**Background**

Builders of control cabinets join heavy power cables end to end on a 35 mm mounting rail. They need a single-pole screw feed-through terminal block for cables up to 70 mm². It insulates the joint from the rail and from the next block. About 100,000 are needed a year.

**Goals**

- Carry 192 A continuously at 1,000 V, 50 Hz. Withstand an 8 kV impulse, and 8.4 kA for one second.
- Take bare cable at each end: flexible 6 to 70 mm², rigid up to 95 mm², stripped over 26 mm.
- Hold a 70 mm² cable against a pull of 285 N, and stay tight for years without routine retightening.
- Let the fitter make both connections from the front with a 6 mm hexagon key at 10 Nm. The wired front must be finger-safe.
- Go onto the rail by hand with no more than 50 N. Come off with a flat screwdriver, without moving the neighbours.
- Allow an electrical link to the next block when a row is built.

**Constraints**

- Rails: TH 35-7.5 (1 mm thick) and TH 35-15 (1.5 mm) to IEC 60715. Nothing may reach more than 5.5 mm behind the front face of the rail's lips.
- Cable entries pass gauges A11 (14.2 mm diameter, 13.1 mm wide) and B11 (14.0 mm round) of IEC 60947-1.
- At most 27 mm of rail, 85 mm along the cables and 90 mm deep overall.
- Mass at most 180 g.
- At least 8 mm clearance and 14 mm creepage from live parts to the rail and to a neighbour's live parts.
- Insulation self-extinguishing to V-0.
- Room for an 11 mm wide label at each end, read from the front.
- Use: indoor cabinet, still air, rows closed by separate end stops.

# The design

### What 10 Nm and 285 N become inside the block

- **Clamping force:** an M8 screw at 10 Nm gives 10 / (0.16 × 0.008) ≈ 8 kN.
- **Torque on the rail:** the foot is as wide as the block. At 24 mm, 10 / 0.024 ≈ 420 N acts at its corners.
- **Cable pull:** 285 N acts at the contact face, 36.7 mm in front of the rail, and tips the block. Over the 33.4 mm between the upper rail edge and the catch's tooth, this puts 285 × 36.7 / 33.4 ≈ 310 N on the catch.

The first figure decides the layout, because plastic cannot hold 8 kN for years.

### Keeping 8 kN out of the plastic

| Choice | Alternative | Why it loses | Chosen |
|---|---|---|---|
| Clamp | Screw head pushes off the housing wall | 8,000 N on the 71 mm² between a 12 mm head and a 7.3 mm tool hole is 112 MPa, too much for nylon | A steel yoke round bar and cable; the screw pushes on the bar |
| Yoke's thread | One 3 mm lip | As a cantilever, 8,000 × 4.85 / (17 × 3² / 6) ≈ 1,500 MPa at its bend | Two overlapping lips, 6 mm of thread |
| Housing | One-piece body | A yoke 20.5 mm wide passes neither the 14.8 mm cable way nor the tool hole | Two halves, split at mid-thickness |
| Rail catch | Straight arm moulded onto the housing | Only 18 mm lies between yoke chamber and rail; a 2.8 mm arm bent 3 mm strains 1.5 × 2.8 × 3 / 18² ≈ 4% | Plastic slider with a steel spring |

The force now runs in a closed ring through screw, bar, cable and yoke. Creep of the housing cannot loosen it.

### Where the outside sizes come from

- **Thickness:** 14.5 mm inside the yoke for the gauges, then on each side 3 mm of steel, 0.3 mm play and 1.45 mm of housing. That makes 24 mm.
- **Along the cables:** a 12 mm centre block, then at each end 26.8 mm for bare cable and a 5.6 mm funnel. That makes 76.8 mm.
- **Depth:** front wall, head play, screw, bar, 15.5 mm opening and yoke floor take 58 mm. Another 18.2 mm to the rail face holds insulation and the catch.

### A yoke that closes on 6 mm² and opens for 95 mm²

The yoke travels 15.5 mm, 12.4 turns of the screw. The bar's corners have a 2.15 mm radius to follow the yoke's bends, so the serrated faces can close fully on a thin cable. Six grooves in the yoke's floor run across the cable and five in the bar run along it.

As the yoke rises, a gap opens behind its floor, where a thin cable could slip in unclamped. An apron 9.5 mm wide shuts this way down to gaps of about 2.6 mm; a 6 mm² conductor is 3.2 mm across.

The inner lip's tip lies under the outer lip's bend, so the lips support each other. Fully open, the yoke lies on the chamber's back wall. With the screw run out against the front wall, the outer lip and over 1 mm of the inner one are still on full thread.

The screw's flat tip is 6.4 mm across and presses the copper with 8,000 / 32 ≈ 250 MPa. Its head has 1.4 mm of end play behind the front wall.

### Copper for the current and for the fault

The bar is 14 × 7 mm. After corners and grooves 93 mm² remain, so 192 A gives 2.1 A/mm². Beside the M5 link hole it is 58.6 mm² and 3.3 A/mm². There, 8.4 kA for a second is 143 A/mm² and heats the copper by about 125 K from 20 °C if no heat escapes. A 5 mm bar would more than double that rise.

For a link, the 0.7 mm floors of the long side pockets are broken out. A snap-on cover shuts the well above the link hole.

### Insulating a seam that runs past live metal

The split passes through both yoke chambers. Walls on the left half, mostly 1 mm thick and 6.3 mm high, lap into the right half along the outer sides and backs of the chambers, beside the screw heads and round the apron slots. They lengthen the surface path. Half-round tongues on the left half close the front wall over both screw heads.

### Holding two rail thicknesses

A fixed hook takes the upper lip. The sprung tooth takes the lower one: a wedge draws a 1 mm lip onto the floor, and a square land holds a pull. The spring gives 1.9 N/mm: 8.6 N at rest (4.5 mm pressed) and 14.3 N with the catch drawn 3 mm. Rigid shoulders under the rail on both halves take the screw torque across the full width.

### Making 100,000 a year

| Piece | Material | Process | What it asks of the shape |
|---|---|---|---|
| Left, right housing | PA6 V0 | Injection moulding across the thickness | 0.5° draft, thick places cored; one slide for the left half's tool holes |
| Centre cover | PA6 V0 | Injection moulding along its section | Even walls; a slide for the face notch |
| Rail catch | PA6 V0 | Injection moulding across its width | One profile, no slide |
| Catch spring | Stainless steel 304 | Coiled, ends closed | 0.6 mm wire; clear of solid at 10 mm, as 12 coils with unground ends close at 7.8 mm |
| Current bar | Copper ETP | Cut from serrated drawn strip, drilled, tapped, tinned | One section throughout |
| Yoke (2) | Structural steel S355 | Progressive die, tapped, case hardened, zinc-flake coated | One 3 mm thickness, relief beside the apron |
| Screw (2) | Bolt steel 23MnB4 | Cold headed, thread rolled, class 10.9, zinc plated | Neck near the thread's pitch diameter, radius under the head |

No piece is a catalogue part. Stock M8 cap screws, low-headed ones too, have heads 13 mm across, too wide for the 12.4 mm bores here, so at 200,000 a year the screw is made specially.

### Closing the block

1. Slide both yokes over the bar, and run the screws in until they touch it.
2. Lay this group in the left half, heads behind the tongues.
3. Lay in the catch and its spring.
4. Lay on the right half and hot stake the left half's five studs. This needs no loose fasteners.
5. Snap on the cover, and run both clamps open.

### Check against the brief

- **192 A:** 3.3 A/mm² at the narrowest copper; temperature rise to be tested.
- **8.4 kA, 1,000 V and 8 kV:** to be tested.
- **Clearance and creepage:** the open yoke's apron is 13 mm from the rail in a straight line. Creepage to the rail is estimated at 20 mm. Both, and the paths to neighbours, to be tested.
- **Gauges and cable range:** met; the 14.2 mm gauge passes the 14.8 mm entry and the yoke, which opens to 14.5 × 15.5 mm and closes fully.
- **Stripped length:** met, 26.8 mm for the 26 mm asked.
- **285 N pull:** the grip needs a friction of only 285 / (2 × 8,000) ≈ 0.02. Grip, catch and foot to be tested.
- **Staying tight:** to be tested.
- **6 mm key, 10 Nm:** the key, 6.9 mm over its corners, fits the 7.3 mm hole and the 6.1 mm socket. The yoke is estimated at 600 to 750 MPa, but S355 yields at about 355 MPa before hardening. The hardened core's strength must be worked out, and a stronger steel or thicker strip chosen if it falls short; then to be tested.
- **Finger-safe front:** missed. A screw run hard open at 10 Nm could break the front wall and bare live metal, and mouths that the cables don't fill stay open. The unbroken front is still to be tested; the live screw heads lie 2.1 to 3.5 mm behind the face, under 7.3 mm holes.
- **Onto the rail:** about 30 N estimated; to be tested, as is release by screwdriver with the neighbours in place.
- **Link:** provided for, though no link is designed here; breaking out the floors is to be tested.
- **Rails:** met; 35.3 mm recess for 35 ± 0.3 mm, 1.6 mm slot for 1.5 mm lips, 5.0 mm behind the lip face where 5.5 mm is allowed.
- **Size:** met; 24 × 76.8 × 81.2 mm, or 78.8 mm along the cables with the catch drawn, within 27 × 85 × 90 mm.
- **Mass:** missed, 205 g against 180 g. The bar alone is about 49 g, and the steel clamps add more. I keep the metal for its strength and section. A 5 mm bar would save only about 15 g of the 25 g and more than double the heating at 8.4 kA, so I ask the buyer: may the block weigh 205 g, plus the metal stop and mouth closures called for below?
- **V-0:** a V-0 grade is chosen; its rating at the 0.7 mm knock-out floors is to be tested.
- **Labels:** met; the grooves are at least 11.4 mm wide for an 11 mm label, on shoulders that slope towards the front.

Besides the yoke's strength, three weak spots remain. On a lone block, 10 Nm brings the hook to an estimated 55 to 70 MPa, near yield; in a row, neighbours and end stops share it. How much they take is to be worked out, and the hook must be thickened if the rest still brings it near yield. The clamp's open stop is plastic and bears only about 3 Nm, so the fitter must stop when he feels it. Run hard open at 10 Nm, the screw head would put the 112 MPa ruled out above on the front wall, which could break and bare live metal. A metal stop between screw and yoke must take this torque instead; its place is to be worked out and may cost some depth. The cable mouths are finger-safe only once cables fill them, which a 6 mm² cable never does. A mouth left unused or only partly filled needs an insulating closure. How it holds is to be worked out, since the mouth widens outwards and the yoke moves close behind it, which leaves no edge to snap over. It must also fit round every cable from 6 mm² up.

Neither the metal stop nor the closures are in the model that follows, and it can't be released without them. The buyer's answer on weight must come first too, since a no would change the bar and clamps. So must the sums on the yoke's and the hook's strength.

design.py (build123d, millimetres) builds the pieces and their assembly, and ends with product, the parts list, where each made piece names the folder of its shop programs. Its other words: bodies: what moves as one, the first standing still; joins: how the copies of a body hold; joints: a tree, each at 0 in the pose drawn; stops: copies that meet at the end of a range; couples: gears, screws, belts and cables; springs: their two ends; order: each copy with the way it comes from, and how far; show: about six seconds of the product at work; stands: false if it is held, hung or bolted down; mounted: what a wall, door or bench holds; set: formed after fitting; yearly: how many are made in a year; spec: the ratings, loads, sizes and flows of such a product; tools: tool points with their payload.

FILE: design.py
"""Screw feed-through terminal block, 70 mm2, 1000 V, 192 A, for 35 mm top-hat rail."""
from math import radians, tan

from build123d import *


# Housing. Its halves are drawn lying down: X is the depth from the front, Y the height from the middle, Z out from the seam.
HEIGHT, DEPTH, THICK = 76.8, 81.2, 24
END, SIDE = HEIGHT / 2, THICK / 2
DRAFT, WALL, CORNER = 0.5, 1.5, 0.3
CORE_CORNER, ROOT_R, SEAT_PLAY, PLAY, FREE_PLAY = 0.6, 0.4, 0.15, 0.2, 0.3
SCREW_AT, TOOL_HOLE, TONGUE_R, FRONT_WALL = 19.5, 7.3, 6, 2.1
STEP, STEP_END, TAB = 5, 12.4, 1.9
SHOULDER_AT, SHOULDER_ANGLE = 28.6, 36
LABEL_AT, LABEL_W, LABEL_DEEP = 8.5, 11.5, 2.7
SPINE_AT, SPINE_T, FIN_T, FIN_W, FIN_R, FIN_PITCH = SIDE / 2, 1, 0.7, 4.6, 1.7, 3
GROOVE_FROM, GROOVE_TO, GROOVE_DEEP, BRIDGE_FROM, BRIDGE_TO = 18.9, 23.5, 1.2, 2.8, 9.4
MOUTH_FRONT, MOUTH_BACK, MOUTH_R, MOUTH_SIDE = 29.5, 54.4, 5.3, 10.7
PANEL_DEEP = 0.25
RECESS_DEEP, POCKET_DEEP, CELL_DEEP = 6.5, 4.3, 3
HOLE_AT = 33.4
HOLES = [(61.6, HOLE_AT, 6), (61.6, -HOLE_AT, 6), (20.8, HOLE_AT, 5.5), (20.8, -HOLE_AT, 5.5), (59, 0, 5)]
BOSS_WALL = 1.1
STUD_D, STUD_HOLE, STUD_CORE, STUD_TIP = 3.2, 3.4, 4.2, 2.2  # on the left half
STUD_SEAT, RIVET_D, RIVET_H = 7.7, 4.5, 1.2  # hot staked inside the right half's holes
LAP_T, LAP_H, KEY_AT = 1, 6.3, 1.1  # walls of the left half that lap the seam, for creepage

# Rail foot for TH 35-7.5 and TH 35-15 to IEC 60715.
RAIL_FLOOR, RAIL_EDGE, RAIL_SLOT, HOOK_TIP = 76.2, 17.65, 1.6, 16.1
LIP_BACK = RAIL_FLOOR + RAIL_SLOT
BACK, INNER_ROW, OUTER_ROW = 70, (65.4, 68.3), (69.2, 74.6)

# Rail catch: a slider between the halves. Its spring presses with 9 N at rest and 14 N fully drawn.
CATCH_W, WING_W, CATCH_T, CATCH_TOP, CATCH_END, CATCH_TRAVEL = 11, 15, 2.8, -2.5, -37.4, 3
TOOTH_TIP, TOOTH_LAND, WEDGE, CATCH_HEEL, CATCH_WALL = -15.2, 1, 1.1, -24.5, 2.2
SPRING_AT, SPRING_D, SPRING_WIRE, SPRING_L, SPRING_FREE, SPRING_COILS = 67.4, 4.5, 0.6, 13, 17.5, 10
CATCH_BACK, SPRING_TOP = BACK + CATCH_T, CATCH_TOP - CATCH_WALL

# Current bar of hard-drawn copper, tapped in the middle for a link screw.
BAR_L, BAR_W, BAR_T, BAR_FRONT, LINK_THREAD = 60, 14, 7, 32.5, 5
SERRATIONS, SERRATION_PITCH, SERRATION_W, SERRATION_DEEP = 5, 1.6, 1, 0.4
BAR_BACK = BAR_FRONT + BAR_T

# Clamping yoke, folded from one strip; open, it takes gauges A11 and B11 of IEC 60947-1.
STRIP, BEND_R, YOKE_W, YOKE_IN, OPENING = 3, 2.4, 17, 14.5, 15.5
GRIP = 7
LIP_GAP, INNER_TIP, OUTER_TIP = 0.5, 6.2, 8.5
APRON_AT, APRON_L, APRON_W, WAIST, WAIST_R = 10.5, 9.2, 9.5, 4.5, 1.5
TEETH, TOOTH_PITCH, TOOTH_L, TOOTH_W, TOOTH_DEEP = 6, 2, 9, 1, 0.2
INNER_LIP = OPENING + BAR_T + 0.5
OUTER_LIP = INNER_LIP + STRIP + LIP_GAP
YOKE_TOP, YOKE_FLOOR, APRON_ROOT = OUTER_LIP + STRIP, BAR_BACK + OPENING, APRON_AT - STRIP - BEND_R
TEETH_AT = (APRON_ROOT - YOKE_W / 2) / 2

# Clamping screw, M8 with a socket for a 6 mm key to ISO 2936. 10 Nm press with about 8 kN.
# Its thread runs to the flat tip, so both lips of the yoke stay in it from shut to open.
SOCKET, SOCKET_DEEP, SOCKET_CONE, SOCKET_FLAT = 6.1, 3.5, 0.9, 2
THREAD, PITCH, NECK, NECK_L, TIP_D = 8, 1.25, 7.2, 1.5, 6.4
HEAD_D, HEAD_H, HEAD_PLAY, EDGE_R = 12, 5, 1.4, 0.5
HEAD_AT = FRONT_WALL + HEAD_PLAY
SHANK = BAR_FRONT - HEAD_AT - HEAD_H

# Yoke chambers and cable ways.
ROOM, CABLE_AXIS, BORE = YOKE_IN / 2 + STRIP + FREE_PLAY, BAR_BACK + YOKE_IN / 2, HEAD_D / 2 + PLAY
ROOM_FRONT, ROOM_BACK, ROOM_END = BAR_BACK - YOKE_TOP - FREE_PLAY, YOKE_FLOOR + STRIP + 0.1, SCREW_AT + YOKE_W / 2 + FREE_PLAY
THROAT_R, THROAT_TOP, THROAT_LEAD, THROAT_WALL, NOSE = 7.4, 32.8, 1.6, 1.1, 31.3
CABLE_STOP, STOP_WALL = 6, 2.8  # the walls that stop the cables also back the bar
SLEEVE = THROAT_R + THROAT_WALL

# Centre cover and the well that it shuts.
COVER_L, COVER_PLATE, COVER_STEP, COVER_STEP_AT, LEG_L, LEG_T = 16.4, 2.2, 0.9, -1, 19, 1.4
NOTCH_AT, NOTCH_W, RIB_ROOT, RIB_TOP, PIP = -5.1, 4.7, 4.1, 2.5, 0.9
WELL, COVER_END, COVER_SEAT = 9.2, 20.3, SIDE - LEG_T
BARB_AT, BARB_H, BARB_W, GUIDE_L, GUIDE_T, STOP_T = 14, 0.8, 12, 17.5, 1.3, 1
KNOCK_OUT = 0.7  # the long pocket's floor, broken out to pass a link to the next block


def rect(x0, x1, y0, y1):
    return [(x0, y0), (x1, y0), (x1, y1), (x0, y1)]


def flip(points):
    return [(x, -y, *radius) for x, y, *radius in reversed(points)]


def both_ends(*outlines):
    return [*outlines, *map(flip, outlines)]


# Outline of the housing: one cable end, and the foot with its fixed hook, the rail's floor and a rigid shoulder.
SHOULDER = Pos(0, SHOULDER_AT) * Rot(Z=SHOULDER_ANGLE) * Pos(LABEL_AT, -LABEL_DEEP)
END_PROFILE = [(STEP, STEP_END), (0, STEP_END), (0, SHOULDER_AT), ((END - SHOULDER_AT) / tan(radians(SHOULDER_ANGLE)), END),
               (GROOVE_FROM, END), (GROOVE_FROM, END - GROOVE_DEEP), (GROOVE_TO, END - GROOVE_DEEP), (GROOVE_TO, END),
               (63.3, END, 2), (66.3, 36.4, 0.6)]
CORNER_PROFILE = [(65.4, 35.2), (67, 33.7), (68, 34.4), (BACK, 31.6, 3)]
FOOT_PROFILE = [(BACK, 22.8, 2.5), (79.7, 20.6, 0.8), (81.6, 18.4, 1.6), (80.3, 16.6, 1.5), (78.6, HOOK_TIP), (LIP_BACK, HOOK_TIP),
                (LIP_BACK, RAIL_EDGE), (RAIL_FLOOR, RAIL_EDGE), (RAIL_FLOOR, HOOK_TIP), (BACK, HOOK_TIP, 1.5),
                (BACK, 5.3), (75.7, 5.3, 1.2), (75.7, -7.2), (77.7, -7.2), (77.7, -10.4, 1.5), (RAIL_FLOOR, -11.4),
                (RAIL_FLOOR, -RAIL_EDGE), (78.6, -RAIL_EDGE, 1), (80.2, -20.2, 1.5), (BACK, -25.7)]

# Sunk into the side face.
PANEL = [(29.8, 10.2), (6, 10.2), (6, 12), (8.4, 12), (8.4, 30.1), (14.6, 34.6), (14.6, 37.5), (57.4, 37.5), (57.4, 28.6, 4.5), (64.6, 28.6)]
RECESSES = both_ends([(37, 29.3, 1), (52, 29.3), (52, 32.7), (37, 32.7, 1)], [(40, 5), (49.8, 5), (51.4, 9.2), (40, 9.2)])
SCREW_POCKETS = both_ends(rect(1.1, 8.7, 13.4, 25.8))
LONG_POCKET = rect(21.5, 29, -9.4, 9.4)
CORNER_CELL = [(63.7, 29), (INNER_ROW[0], 29), (INNER_ROW[0], 25.7), (68.9, 25.7), (68.9, 30.5), (66.4, 32.8), (63.7, 32.8)]
FOOT_CELLS = [*both_ends(CORNER_CELL), [(INNER_ROW[0], 15.6), (68.8, 15.6), (73.3, 19.7), (70.2, 22.1), (68.9, 24.7), (INNER_ROW[0], 24.7)],
              *[rect(*INNER_ROW, *span) for span in ((7.3, 14.7), (0.4, 6.5), (-10.2, -0.5), (-24.8, -11.1))],
              *[rect(*OUTER_ROW, *span) for span in ((-3.5, 4.2), (-10.2, -4.5), (-16.6, -11.1))],
              [(OUTER_ROW[0], -24.8), (OUTER_ROW[1], -21.9), (OUTER_ROW[1], -17.6), (OUTER_ROW[0], -17.6)]]
HOOK_CELLS = [[(75.2, 18.9), (77.4, 18.9), (77.4, 20.1), (72.6, 21.3)], [(71.8, 17.1), (75.3, 17.1), (73.9, 19)]]

# Cored out from the seam to keep the walls even
CORES = both_ends(rect(6.3, 8.5, 10.4, 12.2), [(11.5, 30.7), (16.7, 30.7), (16.7, 37), (14.2, 37), (14.9, 34.4), (11.5, 32)],
                  [(24.9, 30.7), (31, 30.7), (31, 31.9), (36.1, 31.9), (29.2, 37), (24.9, 37)],
                  [(55.6, 31.4), (57.7, 31.4), (57.7, 37.4), (55.6, 33.6)], rect(55.5, 63.5, 3.7, 9.3), rect(60.5, 63.5, 10.6, 24),
                  rect(59.2, 63, 27, 29.3))
FOOT_CORES = [[(INNER_ROW[0], 17.6), (71, 17.6), (71, 19.7), (INNER_ROW[0], 22.4)], rect(*INNER_ROW, 7.3, 14), rect(*INNER_ROW, -1, 6),
              rect(69.6, OUTER_ROW[1], -1, 4), rect(*INNER_ROW, -24.3, -19)]

# The yoke's chamber, the slot for its apron, and the outlines of the lap walls round them
CHAMBER = rect(ROOM_FRONT, ROOM_BACK, 2 * SCREW_AT - ROOM_END, ROOM_END)
SLOT_IN, SLOT_OUT, SLOT_END = SCREW_AT + APRON_AT - STRIP - FREE_PLAY, SCREW_AT + APRON_AT + FREE_PLAY, ROOM_BACK + APRON_L + PLAY
APRON_SLOT = [(BAR_BACK - 0.5, SLOT_IN), (ROOM_BACK - 3, SLOT_IN), (ROOM_BACK - 1, SLOT_IN - 2.6), (ROOM_BACK + 1.6, SLOT_IN),
              (SLOT_END, SLOT_IN), (SLOT_END, SLOT_OUT), (BAR_BACK - 0.5, SLOT_OUT)]
FRONT_LAP = [(KEY_AT, 14), (ROOM_FRONT + 1, 14), (ROOM_FRONT + 1, SLOT_IN), (BAR_FRONT - WALL, SLOT_IN), (BAR_FRONT - WALL, ROOM_END + LAP_T),
             (ROOM_FRONT - LAP_T, ROOM_END + LAP_T), (ROOM_FRONT - LAP_T, SCREW_AT + BORE + LAP_T), (KEY_AT, SCREW_AT + BORE + LAP_T)]
BACK_LAP = [(ROOM_BACK - 1, 11.5), (ROOM_BACK + LAP_T, 11.5), (ROOM_BACK + LAP_T, SLOT_IN - LAP_T, 2),
            (SLOT_END + LAP_T, SLOT_IN - LAP_T), (SLOT_END + LAP_T, SLOT_OUT + LAP_T, 1), (64.5, SLOT_OUT + LAP_T),
            (62.2, HOLE_AT), (60.6, HOLE_AT), (60.6, ROOM_END), (ROOM_BACK - 1, SLOT_IN + 1)]
UP = (Align.CENTER, Align.CENTER, Align.MIN)


def plan(*outlines, r=CORNER):
    """Outlines as faces with rounded corners; a third number on a point is its own radius."""
    with BuildSketch() as sketch:
        for points in outlines:
            Polygon(*[point[:2] for point in points], align=None)
            for x, y, *radius in points if r else []:
                fillet(sketch.vertices().sort_by_distance((x, y, 0))[0], radius[0] if radius else r)
    return sketch.sketch


def drafted(sketch, z0, z1, r=0):
    """A sketch raised from z0 to z1, narrowing by the draft; r rounds its far end."""
    prisms = []
    for face in sketch.faces():
        with BuildPart() as prism:
            extrude(Pos(Z=z0) * face, z1 - z0, dir=(0, 0, 1))
            draft(prism.faces() - prism.faces().filter_by(Plane.XY), Plane((0, 0, z0), z_dir=(0, 0, z1 - z0)), DRAFT)
            if r:
                fillet(prism.edges().group_by(Axis.Z)[-1 if z1 > z0 else 0], r)
        prisms += prism.solids()
    return Part(prisms)


def cable_way(profile):
    """A round-backed channel along the cable; profile gives (half width, height)."""
    with BuildPart() as way:
        with BuildSketch(Plane((CABLE_AXIS, 0, 0), x_dir=(0, 0, 1), z_dir=(-1, 0, 0))) as section:
            Polygon((0, profile[0][1]), *profile, (0, profile[-1][1]), align=None)
        revolve(axis=Axis((CABLE_AXIS, 0, 0), (0, 1, 0)), revolution_arc=90)
        extrude(section.sketch, 20)
    return way.part


def label_groove(z0):
    with BuildSketch() as groove:
        with Locations(SHOULDER):
            RectangleRounded(LABEL_W, 2 * LABEL_DEEP, CORNER, align=(Align.CENTER, Align.MIN))
    return drafted(groove.sketch, z0, SPINE_AT)


def label_rib():
    """The finned rib in a label groove."""
    with BuildPart() as rib:
        with Locations(SHOULDER * Pos(Z=SPINE_AT)):
            Box(LABEL_W + 1, LABEL_DEEP - 0.1, SPINE_T, align=(Align.CENTER, Align.MIN, Align.CENTER))
        with BuildSketch(*[Plane(SHOULDER * Pos(n * FIN_PITCH, 0, SPINE_AT) * Rot(Y=90)) for n in (-1, 0, 1)]):
            RectangleRounded(FIN_W, 2 * LABEL_DEEP - 0.3, FIN_R)
        extrude(amount=FIN_T / 2, both=True)
        split(bisect_by=Plane(SHOULDER * Pos(Y=-0.5) * Rot(X=-90)))
    return rib.part


def stud_plan(d=None):
    """A circle at each stud, of diameter d or that of its hole in the side face."""
    with BuildSketch() as circles:
        for x, y, hole in HOLES:
            with Locations((x, y)):
                Circle((d or hole) / 2)
    return circles.sketch


def catch_guide():
    """Channels for the catch's plate, tooth and arm, and the spring's pocket; the arm stops at both ends of its channel."""
    front, seat, top = SPRING_AT - SPRING_D / 2 - PLAY, SPRING_TOP - SPRING_L, CATCH_TOP + 0.05
    with BuildPart() as guide:
        for outline, deep in [(rect(BACK - PLAY, CATCH_BACK + 0.1, CATCH_END, top), WING_W / 2 + PLAY),
                              (rect(CATCH_BACK - 1, DEPTH + 1, CATCH_END + 1, PLAY - RAIL_EDGE), CATCH_W / 2 + PLAY),
                              (rect(front - PLAY, BACK + 1, SPRING_TOP - CATCH_TRAVEL - 0.05, top), CATCH_W / 2 + PLAY),
                              (rect(front, BACK + 1, seat, SPRING_TOP), SPRING_D / 2 + PLAY),
                              (rect(SPRING_AT - 1, SPRING_AT + 1, seat + 1, SPRING_TOP), WING_W / 2 + PLAY)]:
            add(drafted(plan(outline, r=0), 0, deep))
    return guide.part


def rooms(right):
    """The hollows of one half that open to the seam."""
    seat = rect(BAR_FRONT - SEAT_PLAY, BAR_BACK + SEAT_PLAY, -BAR_L / 2 - 2 * PLAY, BAR_L / 2 + 2 * PLAY)
    link_room = [rect(LONG_POCKET[1][0] + WALL, BAR_BACK - 0.8, -WELL, WELL), rect(BAR_FRONT, 55, STOP_WALL - CABLE_STOP, CABLE_STOP - STOP_WALL)]
    snap_pocket = rect(BARB_AT - 0.05, GUIDE_L + FREE_PLAY, -BARB_W / 2 - FREE_PLAY, BARB_W / 2 + FREE_PLAY)
    rebates = offset(plan(FRONT_LAP, BACK_LAP), SEAT_PLAY)  # for the lap walls
    with BuildSketch() as mouth:
        with BuildLine():
            back = RadiusArc((MOUTH_BACK, HOLE_AT), (MOUTH_BACK + 4.2, END + PLAY), MOUTH_R)
            Polyline(back @ 1, back @ 1 + (0, 3), (MOUTH_FRONT - 4, END + 3), (BAR_BACK, NOSE), (BAR_BACK - 1, NOSE - 1.3),
                     (BAR_BACK - 1, CABLE_STOP), (MOUTH_BACK, CABLE_STOP), back @ 0)
        make_face()
    with BuildPart() as end:  # funnel and throat, yoke chamber, inner part of the label groove, bore for the screw head
        add(cable_way([(THROAT_R, 0), (THROAT_R, THROAT_TOP), (THROAT_R + THROAT_LEAD, THROAT_TOP + THROAT_LEAD), (18, 35), (18, END + 4)]))
        add(drafted(mouth.sketch, 0, MOUTH_SIDE), mode=Mode.INTERSECT)
        add(drafted(plan(CHAMBER), 0, ROOM))
        add(drafted(plan(APRON_SLOT), 0, APRON_W / 2 + FREE_PLAY))
        if right:
            add(drafted(rebates, 0, LAP_H + PLAY))
        add(label_groove(0))
        with BuildSketch(Plane((0 if right else FRONT_WALL, SCREW_AT, 0), x_dir=(0, 1, 0), z_dir=(1, 0, -tan(radians(DRAFT))))):
            Circle(BORE)
        extrude(amount=HEAD_AT + HEAD_H + 3, dir=(1, 0, 0))
        split(bisect_by=Plane.XY)
    with BuildPart() as inside:  # both ends, the bar's seat, the link well, the catch's guide, and the cores
        add([end.part, end.part.mirror(Plane.XZ)])
        add(drafted(plan(seat, r=0), 0, BAR_W / 2 + SEAT_PLAY))
        add(drafted(plan(rect(STEP, BAR_FRONT, -WELL, WELL), r=0), 0, THROAT_R))
        add(drafted(plan(rect(STEP - 2, COVER_END - CORNER, -WELL, WELL), r=0), 0, SLEEVE))
        add(drafted(plan(*link_room, r=0), 0, ROOM))
        add(drafted(plan(snap_pocket), 0, SLEEVE + BARB_H + 0.1))
        add(catch_guide())
        add(drafted(plan(*CORES, r=CORE_CORNER), 0, ROOM, ROOT_R))
        add(drafted(plan(*FOOT_CORES, r=CORE_CORNER), 0, SIDE - CELL_DEEP - 2, ROOT_R))
        if right:
            add(drafted(stud_plan(STUD_HOLE), 0, STUD_SEAT))
        else:  # the upper cross groove between seam and bridge
            add(drafted(plan(rect(GROOVE_FROM, GROOVE_TO, END - GROOVE_DEEP, END + 2)), 0, BRIDGE_FROM))
    return inside.part


def housing(right):
    """One half, without its tongues, lap walls or studs."""
    outline = END_PROFILE + CORNER_PROFILE + FOOT_PROFILE + flip(END_PROFILE + CORNER_PROFILE)
    with BuildSketch() as cells:
        add(plan(*FOOT_CELLS, r=0))
        with Locations(*[hole[:2] for hole in HOLES[:2]]):
            Circle(HOLES[0][2] / 2 + BOSS_WALL, mode=Mode.SUBTRACT)
        fillet(cells.vertices(), CORNER)
    with BuildPart() as recesses:  # their floors follow the cable way
        add(drafted(plan(*RECESSES), SIDE, SIDE - RECESS_DEEP))
        add(cable_way([(SLEEVE, -END), (SLEEVE, END)]), mode=Mode.SUBTRACT)
    with BuildPart() as half:
        add(drafted(plan(outline), 0, SIDE))
        add(drafted(plan(*both_ends(rect(0.1, STEP + 1, WELL + 0.1, STEP_END + 0.6))), 0, TAB))  # tabs at the cover's ends
        if not right:  # bridge across the upper cross groove
            add(drafted(plan(rect(GROOVE_FROM - 1, GROOVE_TO + 1, END - 2, END), r=0), 0, BRIDGE_TO))
        add(rooms(right), mode=Mode.SUBTRACT)
        groove, rib = label_groove(SIDE), label_rib()
        add([groove, groove.mirror(Plane.XZ)], mode=Mode.SUBTRACT)
        add([rib, rib.mirror(Plane.XZ)])
        add(recesses.part, mode=Mode.SUBTRACT)
        for sketch, floor in [(plan(PANEL + flip(PANEL)), SIDE - PANEL_DEEP),
                              (plan(rect(STEP - 2, COVER_END, -WELL, WELL)), COVER_SEAT),
                              (plan(*SCREW_POCKETS), SIDE - POCKET_DEEP),
                              (plan(LONG_POCKET), THROAT_R + KNOCK_OUT),
                              (stud_plan(), STUD_SEAT),
                              (cells.sketch, SIDE - CELL_DEEP),
                              (plan(*HOOK_CELLS, r=0.5), SIDE - CELL_DEEP)]:
            add(drafted(sketch, SIDE, floor), mode=Mode.SUBTRACT)
    return half.part


def make_left_housing(staked=True):
    """As staked, or as moulded, with tapered stud tips of the same volume."""
    with BuildSketch() as laps:
        add(plan(FRONT_LAP, BACK_LAP))
        add(plan(CHAMBER, APRON_SLOT, rect(FRONT_WALL, BAR_FRONT, SCREW_AT - BORE, SCREW_AT + BORE), r=0), mode=Mode.SUBTRACT)
    with BuildPart() as tongue:  # it keeps the screw captive, and the front lap wall keys it behind the right half's face
        with Locations((0, SCREW_AT, 0)):
            Cylinder(TONGUE_R, 2 * STEP, rotation=(0, 90, 0))
        add(drafted(plan(rect(0, FRONT_WALL, 0, END), r=0), 0, -SIDE), mode=Mode.INTERSECT)
        add(drafted(laps.sketch, 0, -LAP_H))
    neck = STUD_D - 2 * STUD_SEAT * tan(radians(DRAFT))
    with BuildPart() as half:
        add(housing(right=False))
        add(drafted(stud_plan(STUD_CORE), STUD_SEAT, WALL), mode=Mode.SUBTRACT)
        add([tongue.part, tongue.part.mirror(Plane.XZ)])
        with Locations((0, SCREW_AT, 0), (0, -SCREW_AT, 0)):
            Cylinder(TOOL_HOLE / 2, 2 * HEAD_AT, rotation=(0, 90, 0), mode=Mode.SUBTRACT)
        add(drafted(stud_plan(STUD_D), 0, -STUD_SEAT))
        with Locations(*[Pos(x, y, -STUD_SEAT) * Rot(X=180) for x, y, _ in HOLES]):
            if staked:
                Cylinder(RIVET_D / 2, RIVET_H, align=UP)
            else:
                Cone(neck / 2, STUD_TIP / 2, 3 * RIVET_H * RIVET_D ** 2 / (neck ** 2 + neck * STUD_TIP + STUD_TIP ** 2), align=UP)
    return half.part.mirror(Plane.XY)


def make_right_housing():
    return housing(right=True)  # its side face mirrors the left one


def make_rail_catch():
    """Drawn where it rests in the housing. The tooth has a lead-in, a square land that holds a pull, and a wedge that draws
    a thin rail lip onto the floor. A screwdriver in the tail's notch levers on the housing's corner."""
    arm, notch, tail = SPRING_AT - SPRING_D / 2, CATCH_END + CATCH_WALL, RAIL_FLOOR - PLAY
    outline = [(arm, CATCH_TOP), (arm, SPRING_TOP), (BACK, SPRING_TOP, 0.2), (BACK, notch + 3.7), (tail - CATCH_WALL, notch + 3.7, 0.6),
               (tail - CATCH_WALL, notch, 0.6), (BACK, notch), (BACK, CATCH_END), (tail, CATCH_END, 2), (tail, notch + 5, 2),
               (CATCH_BACK, notch + 7.5, 1), (CATCH_BACK, CATCH_HEEL, 0.6), (tail, CATCH_HEEL, 2), (DEPTH, -20.5, 1), (DEPTH, PLAY - RAIL_EDGE),
               (LIP_BACK + 0.4, TOOTH_TIP, 0.2), (LIP_BACK, TOOTH_TIP, 0.2), (LIP_BACK, TOOTH_TIP - TOOTH_LAND, 0.6),
               (LIP_BACK - WEDGE, -RAIL_EDGE, 0.6), (CATCH_BACK, -RAIL_EDGE), (CATCH_BACK, CATCH_TOP)]
    core = [(CATCH_BACK, -20), (78.2, -20), (75.3, -22.3), (CATCH_BACK, -22.3)]
    with BuildPart() as catch:
        add(drafted(plan(outline), 0, CATCH_W / 2))
        add(drafted(plan(rect(BACK, CATCH_BACK, CATCH_HEEL, CATCH_TOP)), 0, WING_W / 2))
        add(drafted(plan(core, r=CORE_CORNER), CATCH_W / 2, 1), mode=Mode.SUBTRACT)
        mirror(about=Plane.XY)
    return catch.part


def make_catch_spring():
    with BuildPart() as spring:
        Cylinder(SPRING_D / 2, SPRING_L, align=UP)
        Hole(SPRING_D / 2 - SPRING_WIRE)
    return spring.part


def make_centre_cover():
    """A U that straddles the housing. Two guides snap into the well and spring inward over 45 degree barbs, so that
    a blade under either end lifts it off between neighbours."""
    face = [(-SIDE, 0), (COVER_STEP_AT, 0), (COVER_STEP_AT, COVER_STEP), (SIDE - 1.8, COVER_STEP), (SIDE - 1.5, COVER_STEP - 0.2),
            (SIDE, COVER_STEP - 0.2)]
    leg = [(SIDE, 3), (SIDE - 0.4, 3.3), (SIDE - 0.4, 4.2), (SIDE, 4.5), (SIDE, LEG_L), (COVER_SEAT, LEG_L)]
    inside = [(COVER_SEAT, COVER_PLATE), (NOTCH_AT - 0.6, COVER_PLATE), (NOTCH_AT - 1.6, LEG_T), (-COVER_SEAT, LEG_T)]
    out, root = SLEEVE - 0.05, LEG_T - CORNER
    guide = [(out, root), (out, BARB_AT), (out + BARB_H, BARB_AT + BARB_H), (out + BARB_H, BARB_AT + BARB_H + 0.5), (out - CORNER, GUIDE_L),
             (out - GUIDE_T, GUIDE_L), (out - GUIDE_T, root)]
    lug = rect(out - GUIDE_T, out, STEP + 1, STEP + 4)
    stop = rect(out + 1, COVER_SEAT + CORNER, root, STEP + 0.1)
    left_leg, left_guide, left_lug, left_stop = ([(-x, y) for x, y in reversed(points)] for points in (leg, guide, lug, stop))
    with BuildPart() as cover:
        add(drafted(plan(face + leg + inside + left_leg, r=0.25), 0, COVER_L / 2))
        add(drafted(plan(guide, left_guide, r=0), 0, BARB_W / 2))
        add(drafted(plan(lug, left_lug, r=0), 0, WELL - PLAY))  # they centre the cover between the well's ends
        extrude(plan(stop, left_stop, r=0), STOP_T / 2)  # they seat on the well's walls
        with Locations((0, LEG_L, 0)), GridLocations(THICK - LEG_T, 0, 2, 1):  # stop pips on the legs' ends
            Box(PIP, 2 * (COVER_END - LEG_L), PIP / 2, align=UP)
        mirror(about=Plane.XY)
        with Locations((NOTCH_AT, COVER_STEP, 0)):
            Box(SIDE / 2, 2, NOTCH_W, align=(Align.MIN, Align.MAX, Align.CENTER), mode=Mode.SUBTRACT)
        with BuildSketch(Plane.YZ.offset(NOTCH_AT + CORNER)):
            Polygon(*flip([(0.1, RIB_TOP / 2), (COVER_STEP, RIB_ROOT / 2)]), (0.1, RIB_TOP / 2), (COVER_STEP, RIB_ROOT / 2), (LEG_T, 0), align=None)
        extrude(amount=SIDE - NOTCH_AT - CORNER - PLAY)
    return cover.part


def socket_profile():
    """The socket's countersunk mouth and conical floor, as (radius, height)."""
    top, floor = SHANK + HEAD_H, SHANK + HEAD_H - SOCKET_DEEP
    return [(SOCKET / 2 + 0.6, top), (SOCKET / 2 - 0.1, top - 0.5), (SOCKET / 2 - 0.1, floor),
            (SOCKET_FLAT / 2, floor - SOCKET_CONE), (0, floor - SOCKET_CONE)]


def make_screw():
    """Origin on the flat tip, head up."""
    top = SHANK + HEAD_H
    with BuildPart() as screw:
        with BuildSketch(Plane.XZ) as section:
            Polygon((0, 0), (TIP_D / 2, 0), (THREAD / 2, (THREAD - TIP_D) / 2), (THREAD / 2, SHANK - NECK_L),
                    (NECK / 2, SHANK - NECK_L), (NECK / 2, SHANK), (HEAD_D / 2, SHANK), (HEAD_D / 2, top), *socket_profile(), align=None)
            fillet([v for v in section.vertices() if v.Y == SHANK or v.X == HEAD_D / 2], EDGE_R)
        revolve(axis=Axis.Z)
        with BuildSketch(Plane.XY.offset(top)):
            RegularPolygon(SOCKET / 2, 6, major_radius=False)
        extrude(amount=-SOCKET_DEEP, mode=Mode.SUBTRACT)
    return screw.part


def make_yoke():
    """Origin on the floor's inner face under the screw, lips up, the cable along Y. The inner lip's tip lies under the outer
    lip's bend, and one thread runs through both: under load they spring, follow the cable and jam the screw."""
    mid, x = STRIP / 2, (YOKE_IN + STRIP) / 2
    with BuildPart() as yoke:
        with BuildSketch(Plane.XZ):
            with BuildLine():
                FilletPolyline((INNER_TIP, INNER_LIP + mid), (-x, INNER_LIP + mid), (-x, -mid), (x, -mid), (x, OUTER_LIP + mid),
                               (-OUTER_TIP, OUTER_LIP + mid), radius=BEND_R + mid)
            trace(line_width=STRIP)
        extrude(amount=YOKE_W / 2, both=True)
        with BuildSketch(Plane.YZ):  # relief for the apron's bend
            with Locations((APRON_ROOT, WAIST)):
                RectangleRounded(YOKE_W, YOKE_W, WAIST_R, align=(Align.MIN, Align.MAX))
        extrude(amount=YOKE_IN, both=True, mode=Mode.SUBTRACT)
        with BuildSketch(Plane.YZ):  # the apron shuts the way behind the floor as the yoke rises
            with BuildLine():
                FilletPolyline((0, -mid), (APRON_AT - mid, -mid), (APRON_AT - mid, -STRIP - APRON_L), radius=BEND_R + mid)
            trace(line_width=STRIP)
        extrude(amount=APRON_W / 2, both=True)
        with BuildSketch():  # serrations, coined across the cable
            with Locations((0, TEETH_AT)), GridLocations(0, TOOTH_PITCH, 1, TEETH):
                Rectangle(TOOTH_L, TOOTH_W)
        extrude(amount=-TOOTH_DEEP, mode=Mode.SUBTRACT)
        with Locations((0, 0, INNER_LIP)):
            Cylinder(THREAD / 2, YOKE_TOP - INNER_LIP, align=UP, mode=Mode.SUBTRACT)
    return yoke.part


def bar_section():
    """Its corners follow the yoke's bends, so that the flat, serrated face shuts on the smallest cable."""
    with BuildSketch() as section:
        RectangleRounded(BAR_W, BAR_T, BEND_R - (YOKE_IN - BAR_W) / 2, align=(Align.CENTER, Align.MIN))
        with Locations((0, BAR_T)), GridLocations(SERRATION_PITCH, 0, SERRATIONS, 1):
            Polygon((-SERRATION_W / 2, 0), (0, -SERRATION_DEEP), (SERRATION_W / 2, 0), align=None, mode=Mode.SUBTRACT)
    return section.face()


def make_current_bar():
    with BuildPart() as bar:
        extrude(bar_section(), BAR_L / 2, both=True)
        Cylinder(LINK_THREAD / 2, 3 * BAR_T, rotation=(90, 0, 0), mode=Mode.SUBTRACT)
    return bar.part


if __name__ == "__main__":
    upright = Pos(Z=END) * Plane.YZ.location
    screw, yoke = make_screw(), make_yoke()
    assembly = Compound(children=[
        upright * make_left_housing(),  # Left housing-1
        upright * make_right_housing(),  # Right housing-1
        Location((0, 0, END)) * make_centre_cover(),  # Centre cover-1
        Location((0, BAR_FRONT, END)) * make_current_bar(),  # Current bar-1
        Location((0, BAR_BACK + GRIP, END + SCREW_AT), (90, 0, 0)) * yoke,  # Yoke-1
        Location((0, BAR_BACK + GRIP, END - SCREW_AT), (90, 0, 180)) * yoke,  # Yoke-2
        Location((0, BAR_FRONT, END + SCREW_AT), (90, 0, 25)) * screw,  # Screw-1
        Location((0, BAR_FRONT, END - SCREW_AT), (90, 0, 55)) * screw,  # Screw-2
        upright * make_rail_catch(),  # Rail catch-1
        Location((0, SPRING_AT, END + SPRING_TOP - SPRING_L)) * make_catch_spring(),  # Catch spring-1
    ])

TRAVEL = [GRIP - OPENING, GRIP]
OPEN, SHUT = (way / PITCH * 360 for way in TRAVEL)
CLAMPS = [("upper", 1, END + SCREW_AT), ("lower", 2, END - SCREW_AT)]
GREY = "#c8cdbf plastic"
product = {
    "name": "Screw feed-through terminal block 70 mm2",
    "yearly": 100000,
    "pieces": {
        "Left housing": {"folder": "left_housing", "material": "PA6 V0", "finish": GREY, "set": True},
        "Right housing": {"folder": "right_housing", "material": "PA6 V0", "finish": GREY},
        "Centre cover": {"folder": "centre_cover", "material": "PA6 V0", "finish": GREY},
        "Rail catch": {"folder": "rail_catch", "material": "PA6 V0", "finish": GREY},
        "Catch spring": {"folder": "catch_spring", "material": "stainless steel 304", "finish": "stainless steel"},
        "Current bar": {"folder": "current_bar", "material": "copper ETP", "finish": "tin"},
        "Yoke": {"folder": "yoke", "material": "structural steel S355", "finish": "zinc steel",  # cold-forming S355MC, case hardened
                 "threads": [{"male": False, "d": THREAD, "pitch": PITCH, "from": [0, 0, INNER_LIP], "to": [0, 0, YOKE_TOP]}]},
        "Screw": {"folder": "screw", "material": "bolt steel 23MnB4", "finish": "zinc steel",
                  "threads": [{"male": True, "d": THREAD, "pitch": PITCH, "from": [0, 0, 0], "to": [0, 0, SHANK - NECK_L]}]},
    },
    "bodies": {"housing": ["Left housing-1", "Right housing-1", "Centre cover-1", "Current bar-1"], "catch": ["Rail catch-1"],
               **{f"{end} screw": [f"Screw-{n}"] for end, n, _ in CLAMPS},
               **{f"{end} yoke": [f"Yoke-{n}"] for end, n, _ in CLAMPS}},
    "joins": [["Left housing-1", "Right housing-1", "stake"],
              ["Centre cover-1", "Left housing-1", "snap"], ["Centre cover-1", "Right housing-1", "snap"]],
    "joints": [joint for end, n, z in CLAMPS for joint in (
        {"name": f"{end} screw", "type": "hinge", "on": "housing", "moves": f"{end} screw",
         "at": [0, HEAD_AT + HEAD_H / 2, z], "axis": [0, 1, 0], "range": [OPEN, SHUT]},
        {"name": f"{end} clamp", "type": "slide", "on": "housing", "moves": f"{end} yoke",
         "at": [0, CABLE_AXIS, z], "axis": [0, -1, 0], "range": TRAVEL})] + [
        {"name": "rail catch", "type": "slide", "on": "housing", "moves": "catch",
         "at": [0, BACK + CATCH_T / 2, END + (CATCH_TOP + CATCH_HEEL) / 2], "axis": [0, 0, -1], "range": [0, CATCH_TRAVEL]}],
    "couples": [{"follows": f"{end} clamp", "drive": f"{end} screw", "ratio": PITCH / 360, "between": [f"Yoke-{n}", f"Screw-{n}"]}
                for end, n, _ in CLAMPS],
    "stops": [*[{"joint": f"{end} clamp", "at": at, "between": [f"Yoke-{n}", other]}
                for end, n, _ in CLAMPS for at, other in zip(TRAVEL, ("Left housing-1", "Current bar-1"))],
              *[{"joint": "rail catch", "at": at, "between": ["Rail catch-1", "Left housing-1"]} for at in (0, CATCH_TRAVEL)]],
    "springs": [{"copy": "Catch spring-1", "from": ["housing", [0, SPRING_AT, END + SPRING_TOP - SPRING_L]],
                 "to": ["catch", [0, SPRING_AT, END + SPRING_TOP]]}],
    "order": [
        {"put": ["Left housing-1"]},
        {"group": "clamps", "steps": [
            {"put": ["Current bar-1"]},
            {"put": ["Yoke-1"], "from": [0, 0, 1], "travel": 25},
            {"put": ["Yoke-2"], "from": [0, 0, -1], "travel": 25},
            {"put": ["Screw-1", "Screw-2"], "from": [0, -1, 0], "travel": 15}]},
        {"put": ["@clamps"], "from": [1, 0, 0], "travel": 25},
        {"put": ["Rail catch-1"], "from": [1, 0, 0], "travel": 25},
        {"put": ["Catch spring-1"], "from": [1, 0, 0], "travel": 25},
        {"put": ["Right housing-1"], "from": [1, 0, 0], "travel": 25},
        {"put": ["Centre cover-1"], "from": [0, -1, 0], "travel": 25}],
    "show": [{"move": {"rail catch": CATCH_TRAVEL}, "seconds": 0.5}, {"move": {"rail catch": 0}, "seconds": 0.3},
             {"move": {"upper screw": OPEN, "lower screw": OPEN}, "seconds": 1.2},
             {"move": {"upper screw": SHUT}, "seconds": 1.8}, {"move": {"lower screw": SHUT}, "seconds": 1.8},
             {"move": {"upper screw": 0, "lower screw": 0}, "seconds": 1}],
    "stands": False,
    "mounted": ["Left housing-1", "Right housing-1"],
    "spec": {"size": [THICK, DEPTH, HEIGHT], "grams": 205,
             "volts": 1000, "amps": 192, "hz": 50, "ka": 8.4, "bil_kv": 8,
             "watts_lost": 6.1,
             "ip": 20,  # at the front and sides; at the ends only once cables fill both mouths
             "mates": [["Rail catch-1", "DIN foot", [0, RAIL_FLOOR, END], [0, -1, 0]], ["Current bar-1", f"M{LINK_THREAD}"]],
             # A screwdriver frees the catch, and the block swings off about its fixed hook
             "swap": {"pull": [0, -1, 0], "grip": "Left housing-1", "release": "rail catch", "live": False, "tools": True},
             "work": [{"drive": f"{end} screw", "by": "hand", "out": f"{end} clamp", "travel": OPENING, "newtons": 8000}
                      for end, _, _ in CLAMPS],  # the hand turns a 6 mm torque key
             "loads": [*[{"joint": f"{end} screw", "newton_metres": 10} for end, _, _ in CLAMPS],
                       # Either cable's pull, which bar and yoke share, and what the upper one puts on the catch's tooth
                       *[{"on": "Current bar-1", "newtons": 285, "way": [0, 0, way], "at": [0, BAR_BACK, END + way * SCREW_AT]} for way in (1, -1)],
                       {"on": "Rail catch-1", "newtons": 310, "way": [0, 1, 0], "at": [0, LIP_BACK, END + TOOTH_TIP - TOOTH_LAND / 2]}]},
}
